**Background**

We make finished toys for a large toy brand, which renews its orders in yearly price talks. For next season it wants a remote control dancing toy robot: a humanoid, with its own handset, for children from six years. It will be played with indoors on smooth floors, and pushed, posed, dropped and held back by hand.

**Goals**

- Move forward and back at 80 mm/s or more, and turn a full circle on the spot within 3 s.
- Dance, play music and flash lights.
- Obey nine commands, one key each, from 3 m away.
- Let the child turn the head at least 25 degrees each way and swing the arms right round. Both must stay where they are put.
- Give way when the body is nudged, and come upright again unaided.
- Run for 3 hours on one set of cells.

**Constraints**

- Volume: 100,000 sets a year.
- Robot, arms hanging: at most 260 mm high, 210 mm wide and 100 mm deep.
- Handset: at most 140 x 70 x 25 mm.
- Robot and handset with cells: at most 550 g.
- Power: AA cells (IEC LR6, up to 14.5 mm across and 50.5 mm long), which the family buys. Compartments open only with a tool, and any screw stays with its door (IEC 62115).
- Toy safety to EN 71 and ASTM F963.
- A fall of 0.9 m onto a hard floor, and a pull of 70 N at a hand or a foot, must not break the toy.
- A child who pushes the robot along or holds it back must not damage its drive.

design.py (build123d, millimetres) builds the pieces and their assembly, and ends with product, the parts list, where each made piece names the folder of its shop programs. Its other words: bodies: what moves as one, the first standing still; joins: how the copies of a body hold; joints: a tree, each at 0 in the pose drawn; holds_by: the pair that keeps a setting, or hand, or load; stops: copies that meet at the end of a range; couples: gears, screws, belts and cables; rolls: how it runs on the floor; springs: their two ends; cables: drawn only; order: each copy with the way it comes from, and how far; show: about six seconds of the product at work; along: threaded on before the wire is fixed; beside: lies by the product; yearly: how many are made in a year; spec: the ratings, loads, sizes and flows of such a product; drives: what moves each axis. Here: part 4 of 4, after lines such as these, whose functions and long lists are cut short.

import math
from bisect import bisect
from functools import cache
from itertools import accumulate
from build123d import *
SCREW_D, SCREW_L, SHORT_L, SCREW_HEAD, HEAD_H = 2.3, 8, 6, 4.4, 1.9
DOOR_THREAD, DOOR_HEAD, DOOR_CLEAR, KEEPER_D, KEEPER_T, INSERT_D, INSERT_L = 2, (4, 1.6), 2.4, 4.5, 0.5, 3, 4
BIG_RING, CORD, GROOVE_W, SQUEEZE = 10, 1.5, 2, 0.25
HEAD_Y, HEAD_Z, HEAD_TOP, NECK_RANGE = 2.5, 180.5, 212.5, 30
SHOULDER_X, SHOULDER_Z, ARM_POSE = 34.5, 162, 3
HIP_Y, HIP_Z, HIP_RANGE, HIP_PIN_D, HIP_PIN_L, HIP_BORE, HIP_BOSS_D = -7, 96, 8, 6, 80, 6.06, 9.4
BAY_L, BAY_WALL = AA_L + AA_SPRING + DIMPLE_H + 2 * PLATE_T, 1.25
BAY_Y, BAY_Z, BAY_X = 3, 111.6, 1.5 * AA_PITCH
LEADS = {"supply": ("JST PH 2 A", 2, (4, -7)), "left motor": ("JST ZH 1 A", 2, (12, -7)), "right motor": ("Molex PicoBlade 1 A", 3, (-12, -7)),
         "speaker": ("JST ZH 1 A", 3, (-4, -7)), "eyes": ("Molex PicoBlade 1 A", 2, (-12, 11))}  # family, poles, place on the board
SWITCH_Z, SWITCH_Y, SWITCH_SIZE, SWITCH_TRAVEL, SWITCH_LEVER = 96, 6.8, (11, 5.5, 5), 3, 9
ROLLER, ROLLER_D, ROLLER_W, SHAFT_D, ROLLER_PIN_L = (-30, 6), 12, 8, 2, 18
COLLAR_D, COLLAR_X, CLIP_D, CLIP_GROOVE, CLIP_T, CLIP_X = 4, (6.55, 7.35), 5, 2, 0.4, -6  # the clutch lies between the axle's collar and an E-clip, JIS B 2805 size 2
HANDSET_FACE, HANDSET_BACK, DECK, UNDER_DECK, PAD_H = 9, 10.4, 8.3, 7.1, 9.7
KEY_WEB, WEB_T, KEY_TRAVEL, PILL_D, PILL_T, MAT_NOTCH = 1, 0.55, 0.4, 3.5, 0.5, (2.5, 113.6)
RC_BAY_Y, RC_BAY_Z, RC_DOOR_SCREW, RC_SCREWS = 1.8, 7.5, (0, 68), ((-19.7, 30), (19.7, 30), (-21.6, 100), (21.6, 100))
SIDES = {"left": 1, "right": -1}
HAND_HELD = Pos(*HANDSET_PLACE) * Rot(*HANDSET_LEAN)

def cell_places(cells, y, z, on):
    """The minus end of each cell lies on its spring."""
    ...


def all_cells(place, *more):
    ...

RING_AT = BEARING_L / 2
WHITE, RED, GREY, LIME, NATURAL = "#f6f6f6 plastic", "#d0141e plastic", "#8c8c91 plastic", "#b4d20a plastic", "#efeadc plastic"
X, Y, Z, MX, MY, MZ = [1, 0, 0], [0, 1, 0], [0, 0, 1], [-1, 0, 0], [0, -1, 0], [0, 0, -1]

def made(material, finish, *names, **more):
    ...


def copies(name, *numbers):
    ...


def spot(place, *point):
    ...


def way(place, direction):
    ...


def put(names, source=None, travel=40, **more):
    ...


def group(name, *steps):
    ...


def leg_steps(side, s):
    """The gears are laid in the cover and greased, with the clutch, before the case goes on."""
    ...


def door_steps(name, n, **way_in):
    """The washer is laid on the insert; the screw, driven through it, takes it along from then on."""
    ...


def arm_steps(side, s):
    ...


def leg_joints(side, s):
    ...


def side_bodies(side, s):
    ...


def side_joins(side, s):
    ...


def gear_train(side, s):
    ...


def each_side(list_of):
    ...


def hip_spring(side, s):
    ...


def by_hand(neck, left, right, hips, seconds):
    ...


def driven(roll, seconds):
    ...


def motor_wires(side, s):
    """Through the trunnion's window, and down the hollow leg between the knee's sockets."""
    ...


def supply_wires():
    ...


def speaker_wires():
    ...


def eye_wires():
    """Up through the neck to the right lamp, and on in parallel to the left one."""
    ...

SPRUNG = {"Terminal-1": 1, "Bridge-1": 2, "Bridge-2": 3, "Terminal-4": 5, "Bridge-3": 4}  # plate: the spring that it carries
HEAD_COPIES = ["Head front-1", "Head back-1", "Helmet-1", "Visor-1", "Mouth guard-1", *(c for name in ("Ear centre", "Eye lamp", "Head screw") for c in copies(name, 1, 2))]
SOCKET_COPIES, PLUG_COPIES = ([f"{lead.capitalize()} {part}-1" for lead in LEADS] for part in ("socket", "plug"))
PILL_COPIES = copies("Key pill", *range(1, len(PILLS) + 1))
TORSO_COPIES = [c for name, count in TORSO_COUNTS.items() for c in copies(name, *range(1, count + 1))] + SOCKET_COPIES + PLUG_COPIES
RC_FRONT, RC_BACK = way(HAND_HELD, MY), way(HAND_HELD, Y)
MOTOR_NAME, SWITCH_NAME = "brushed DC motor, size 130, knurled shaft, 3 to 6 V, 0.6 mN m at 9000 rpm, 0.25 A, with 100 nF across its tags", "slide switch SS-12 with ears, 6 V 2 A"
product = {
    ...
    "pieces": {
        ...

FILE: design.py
        **made("PA6", NATURAL, "Clutch dog"),
        **made("TPE", "black rubber", "Tyre"),
        **made("silicone", "black rubber", "Key mat"),
        **made("cold-heading steel C10C", "nickel", "Axle", "Shaft"),
        **made("steel DC01", "nickel", "Terminal", "Bridge"),
        **made("spring steel", "nickel", "Cell spring"),
        **made("spring steel", "steel", "Clutch spring", "Hip spring"),
        **made("FR4", "green", "Main board", "Handset board"),
        **{name + " screw": {"bought": f"TAPPING {SCREW_D}x{SCREW_L}"} for name in ("Head", "Torso", "Arm", "Foot", "Gearbox", "Handset")},
        **{name + " screw": {"bought": f"TAPPING {SCREW_D}x{SHORT_L}"} for name in ("Leg", "Board", "Switch")},
        "Door screw": {"bought": f"ISO7045 M{DOOR_THREAD}x{SHORT_L}"},
        "Door insert": {"bought": f"INSERT M{DOOR_THREAD}x{INSERT_L}"},
        "Door washer": {"bought": f"retaining washer for a captive M{DOOR_THREAD} screw, {KEEPER_D} x {KEEPER_T}", "finish": NATURAL, "material": "PA6", "grams": 0.01},
        "Roller pin": {"bought": f"ISO2338 {SHAFT_D}x{ROLLER_PIN_L}"},
        "Hip pin": {"bought": f"ISO2338 {HIP_PIN_D}x{HIP_PIN_L}"},
        "Axle clip": {"bought": f"E-clip JIS B 2805, size {CLIP_GROOVE}", "finish": "blackened steel", "material": "spring steel", "grams": 0.03},
        "Friction ring": {"bought": f"ORING {BIG_RING}x{CORD}"},
        "Cell": {"bought": "CELL AA", "grams": 23},
        "Eye lamp": {"bought": "LED 3", "finish": "clear"},
        "Indicator": {"bought": "red LED 3 mm, 5 mA", "finish": RED, "material": "PC", "grams": 0.1},
        "Receiver": {"bought": "infrared receiver TSOP38238, 38 kHz, 2.5 to 5.5 V", "finish": "black plastic", "material": "PC", "grams": 0.3},
        "Key pill": {"bought": f"conductive carbon pill {PILL_D} x {PILL_T}, 100 ohm", "finish": "black rubber", "material": "silicone", "grams": 0.01},
        "Emitter": {"bought": "infrared LED 3 mm, 940 nm, 1.3 V 100 mA", "finish": "clear", "material": "PC", "grams": 0.2},
        "Motor": {"bought": MOTOR_NAME, "finish": "zinc steel", "material": "steel DC01", "grams": 12},
        "Rotor": {"bought": MOTOR_NAME, "finish": "steel", "material": "steel C45", "grams": 5},
        "Speaker": {"bought": "speaker 27 mm, 8 ohm 0.5 W", "finish": "zinc steel", "material": "steel DC01", "grams": 5},
        "Switch": {"bought": SWITCH_NAME, "finish": "zinc steel", "material": "steel DC01", "grams": 0.8},
        "Switch lever": {"bought": SWITCH_NAME, "finish": "black plastic", "material": "PA6", "grams": 0.1},
        **{f"{lead.capitalize()} {part}": {"bought": f"{part} {family}, {poles} poles", "finish": NATURAL, "material": "PA6", "grams": 0.1} for lead, (family, poles, _) in LEADS.items() for part in ("socket", "plug")},
    },
    "bodies": {**side_bodies("left", 1), **side_bodies("right", -1), "torso": TORSO_COPIES, "head": HEAD_COPIES, "switch lever": ["Switch lever-1"]},
    "joins": [*each_side(side_joins), *([name, "Head front-1", "glue"] for name in ("Visor-1", "Mouth guard-1", "Helmet-1", "Ear centre-1", "Ear centre-2")), ["Helmet-1", "Head back-1", "glue"],
              *([name, "Head front-1", "glue"] for name in copies("Eye lamp", 1, 2)),
              *([name, "Torso front-1", "glue"] for name in ("Chest surround-1", "Waist panel-1", "Badge-1")), ["Chest lens-1", "Chest surround-1", "glue"], ["Face panel-1", "Handset top-1", "glue"],
              *([name, "Torso back-1" if name in TORSO_COPIES else "Handset bottom-1", "press"] for name in copies("Terminal", 1, 2, 3, 4) + copies("Bridge", 1, 2, 3)), *([name, "Handset board-1", "solder"] for name in ("Emitter-1", "Indicator-1")),
              ["Door insert-1", "Torso back-1", "press"], ["Door insert-2", "Handset bottom-1", "press"], *([f"Door washer-{k}", f"Door screw-{k}", "press"] for k in (1, 2)), *(["Key mat-1", name, "overmould"] for name in PILL_COPIES),
              *([name, "Main board-1", "solder"] for name in (*SOCKET_COPIES, "Receiver-1")), *([*pair, "press"] for pair in zip(PLUG_COPIES, SOCKET_COPIES)), *([plate, f"Cell spring-{k}", "solder"] for plate, k in SPRUNG.items())],
    "joints": [*each_side(leg_joints),
               {"name": "neck", "type": "hinge", "on": "torso", "moves": "head", "at": [0, HEAD_Y, HEAD_Z + RING_AT], "axis": Z, "range": [-NECK_RANGE, NECK_RANGE], "holds_by": ["Friction ring-1", "Head front-1"]},
               *({"name": f"{side} shoulder", "type": "hinge", "on": "torso", "moves": f"{side} arm", "at": [s * (SHOULDER_X - RING_AT), 0, SHOULDER_Z], "axis": X,
                  "holds_by": [f"Friction ring-{2 + (s < 0)}", "Torso front-1"]} for side, s in SIDES.items()),
               {"name": "power", "type": "slide", "on": "torso", "moves": "switch lever", "at": [0, SWITCH_Y, SWITCH_Z], "axis": X, "range": [-SWITCH_TRAVEL, 0], "holds_by": ["Switch lever-1", "Switch-1"]}],
    "stops": [*({"joint": "neck", "at": a, "between": ["Neck-1", "Head front-1"]} for a in (-NECK_RANGE, NECK_RANGE)),
              *({"joint": f"{side} hip", "at": a, "between": [f"{side.title()} leg inner-1", "Torso front-1"]} for side in SIDES for a in (-HIP_RANGE, HIP_RANGE)),
              *({"joint": "power", "at": a, "between": ["Switch lever-1", "Switch-1"]} for a in (-SWITCH_TRAVEL, 0))],
    "springs": each_side(hip_spring),
    "couples": each_side(gear_train),
    # Rated: 0.6 mN m x 98.3 x 0.6 efficiency. Peak: where the clutch lets go. 9000 rpm / 98.3 gives 105 mm/s
    "drives": [{"joint": f"{side} wheels", "by": [f"Motor-{1 + (s < 0)}", f"Rotor-{1 + (s < 0)}"], "rated": 0.035, "peak": 0.045, "speed": 540} for side, s in SIDES.items()],
    "rolls": {"along": MY, "wheels": [["left wheels", "Tyre-1"], ["right wheels", "Tyre-3"], ["left roller", "Roller-1"], ["right roller", "Roller-2"]]},
    "beside": ["Handset bottom-1"],
    # Robot: three AA cells, 4.5 V, 1.25 A at the peak, through the slide switch, two reverse-polarity MOSFETs and a 1.5 A resettable fuse; the switch cuts everything.
    #   Each motor, 0.25 A rated and 0.35 A when its clutch slips: one bridge of the driver U4, by two wires through its hip. Moves are timed: no encoders or brakes.
    #   The driver limits each motor to 0.45 A, at the start and when it is jammed (0.9 W in its winding), and shuts down when it is hot.
    #   Speaker, 0.28 A at the peak: across the voice chip's two PWM pins. Eye lamps, 20 mA, through the neck, and chest lamps, 30 mA: transistors Q1 and Q2.
    #   Logic rail, 4.3 V, 3 mA, behind a diode and 100 uF that bridge the motors' starts: controller and infrared receiver.
    # Handset: two AA cells, 3 V, 45 mA pulses while a key is down: reverse-polarity MOSFET, 0.2 A resettable fuse, encoder, transistor, 33 ohm, emitter and indicator, all on its board.
    "cables": [*supply_wires(), *each_side(motor_wires), *speaker_wires(), *eye_wires()],
    "order": [
        put("Torso back-1"), put("Door insert-1", Y, 12),
        *(group(plate.lower(), put(plate), put(f"Cell spring-{k}", way(all_cells(cell_places, 0)[k - 1], Z), 10)) for plate, k in SPRUNG.items()),
        put("@terminal-1", Y, 25), put("@bridge-1", Y, 25), put("@bridge-2", Y, 25), put("Terminal-2", Y, 25), put(["Switch-1", "Switch lever-1"], MY, 30), put(copies("Switch screw", 1, 2), MY, 30),
        group("main board", put("Main board-1"), put([*SOCKET_COPIES, "Receiver-1"], MY, 10)), put("@main board", MY, 15), put(copies("Board screw", 1, 2), MY, 15),
        put("Speaker-1", MY, 30),
        group("face", put("Head front-1"), put(copies("Eye lamp", 1, 2), Y, 35), put("Visor-1", MY, 20), put("Mouth guard-1", MY, 20)),
        group("neck", put("Neck-1"), put("Friction ring-1", in_place="opened")),
        group("head", put("Head back-1"), put("@neck", MY, 30), put("@face", MY, 30), put(copies("Head screw", 1, 2), Y, 25), put("Ear centre-1", X, 8), put("Ear centre-2", MX, 8), put("Helmet-1", Z, 25)),
        put("@head", MY), *each_side(arm_steps), *each_side(leg_steps), group("legs", put("@left leg"), put("Hip pin-1", MX, 35), put("@right leg", MX, 35)),
        *(put(f"@{side} arm", MY, 70) for side in SIDES), put("@legs", MY, 70), put(PLUG_COPIES, MY, 10),
        group("chest", put("Torso front-1"), put(copies("Hip spring", 1, 2), Y, 30), put("Waist panel-1", MY, 25), put("Chest surround-1", MY), put("Chest lens-1", MY, 10), put("Badge-1", MY, 10)),
        put("@chest", MY, 60), put(copies("Torso screw", 1, 2, 3, 4, 5, 6), Y), put(copies("Cell", 1, 2, 3), Y, 30),
        *door_steps("Battery door", 1, source=[0, 1, -1], travel=20, turn={"at": [0, 20, BAY_Z + BAY_L + BAY_WALL], "axis": X, "angle": 20}),
        group("key mat", put(PILL_COPIES), put("Key mat-1", RC_FRONT, 5)),
        group("handset face", put("Handset top-1"), put("Face panel-1", RC_FRONT, 10), put("@key mat", RC_BACK, 15)),
        group("handset board", put("Handset board-1"), put("Emitter-1", RC_BACK, 15), put("Indicator-1", RC_FRONT, 10)),
        group("handset", put("Handset bottom-1"), put("Door insert-2", RC_BACK, 12), put("Terminal-3", RC_BACK, 25), put("@terminal-4", RC_BACK, 25), put("@bridge-3", RC_BACK, 25), put("@handset board", RC_FRONT, 15),
              put(copies("Board screw", 3, 4), RC_FRONT, 15), put("@handset face", RC_FRONT, 20), put(copies("Handset screw", 1, 2, 3, 4), RC_BACK, 20), put(copies("Cell", 4, 5), RC_BACK, 25),
              *door_steps("Handset door", 2, path=[way(HAND_HELD, [0, 0.6, 2.6]), way(HAND_HELD, [0, 20, 0])], turn={"at": spot(HAND_HELD, 0, HANDSET_BACK - 0.6, RC_BAY_Z - BAY_WALL), "axis": way(HAND_HELD, MX), "angle": 15})),
        put("@handset", Z, 60)],
    "show": [{"light": True, "seconds": 0.3}, by_hand(NECK_RANGE, -88, 28, 7, 0.8), by_hand(NECK_RANGE, -88, 28, 0, 0.2), driven(100, 1), driven(80, 0.25), driven(100, 0.25), driven(80, 0.25), driven(100, 0.25),
             by_hand(-NECK_RANGE, 28, -88, -7, 0.9), by_hand(-NECK_RANGE, 28, -88, 0, 0.2), driven(0, 1), by_hand(0, 0, 0, 0, 0.7)],
    "spec": {"grams": 475, "volts": 4.5, "run_hours": 3},
}
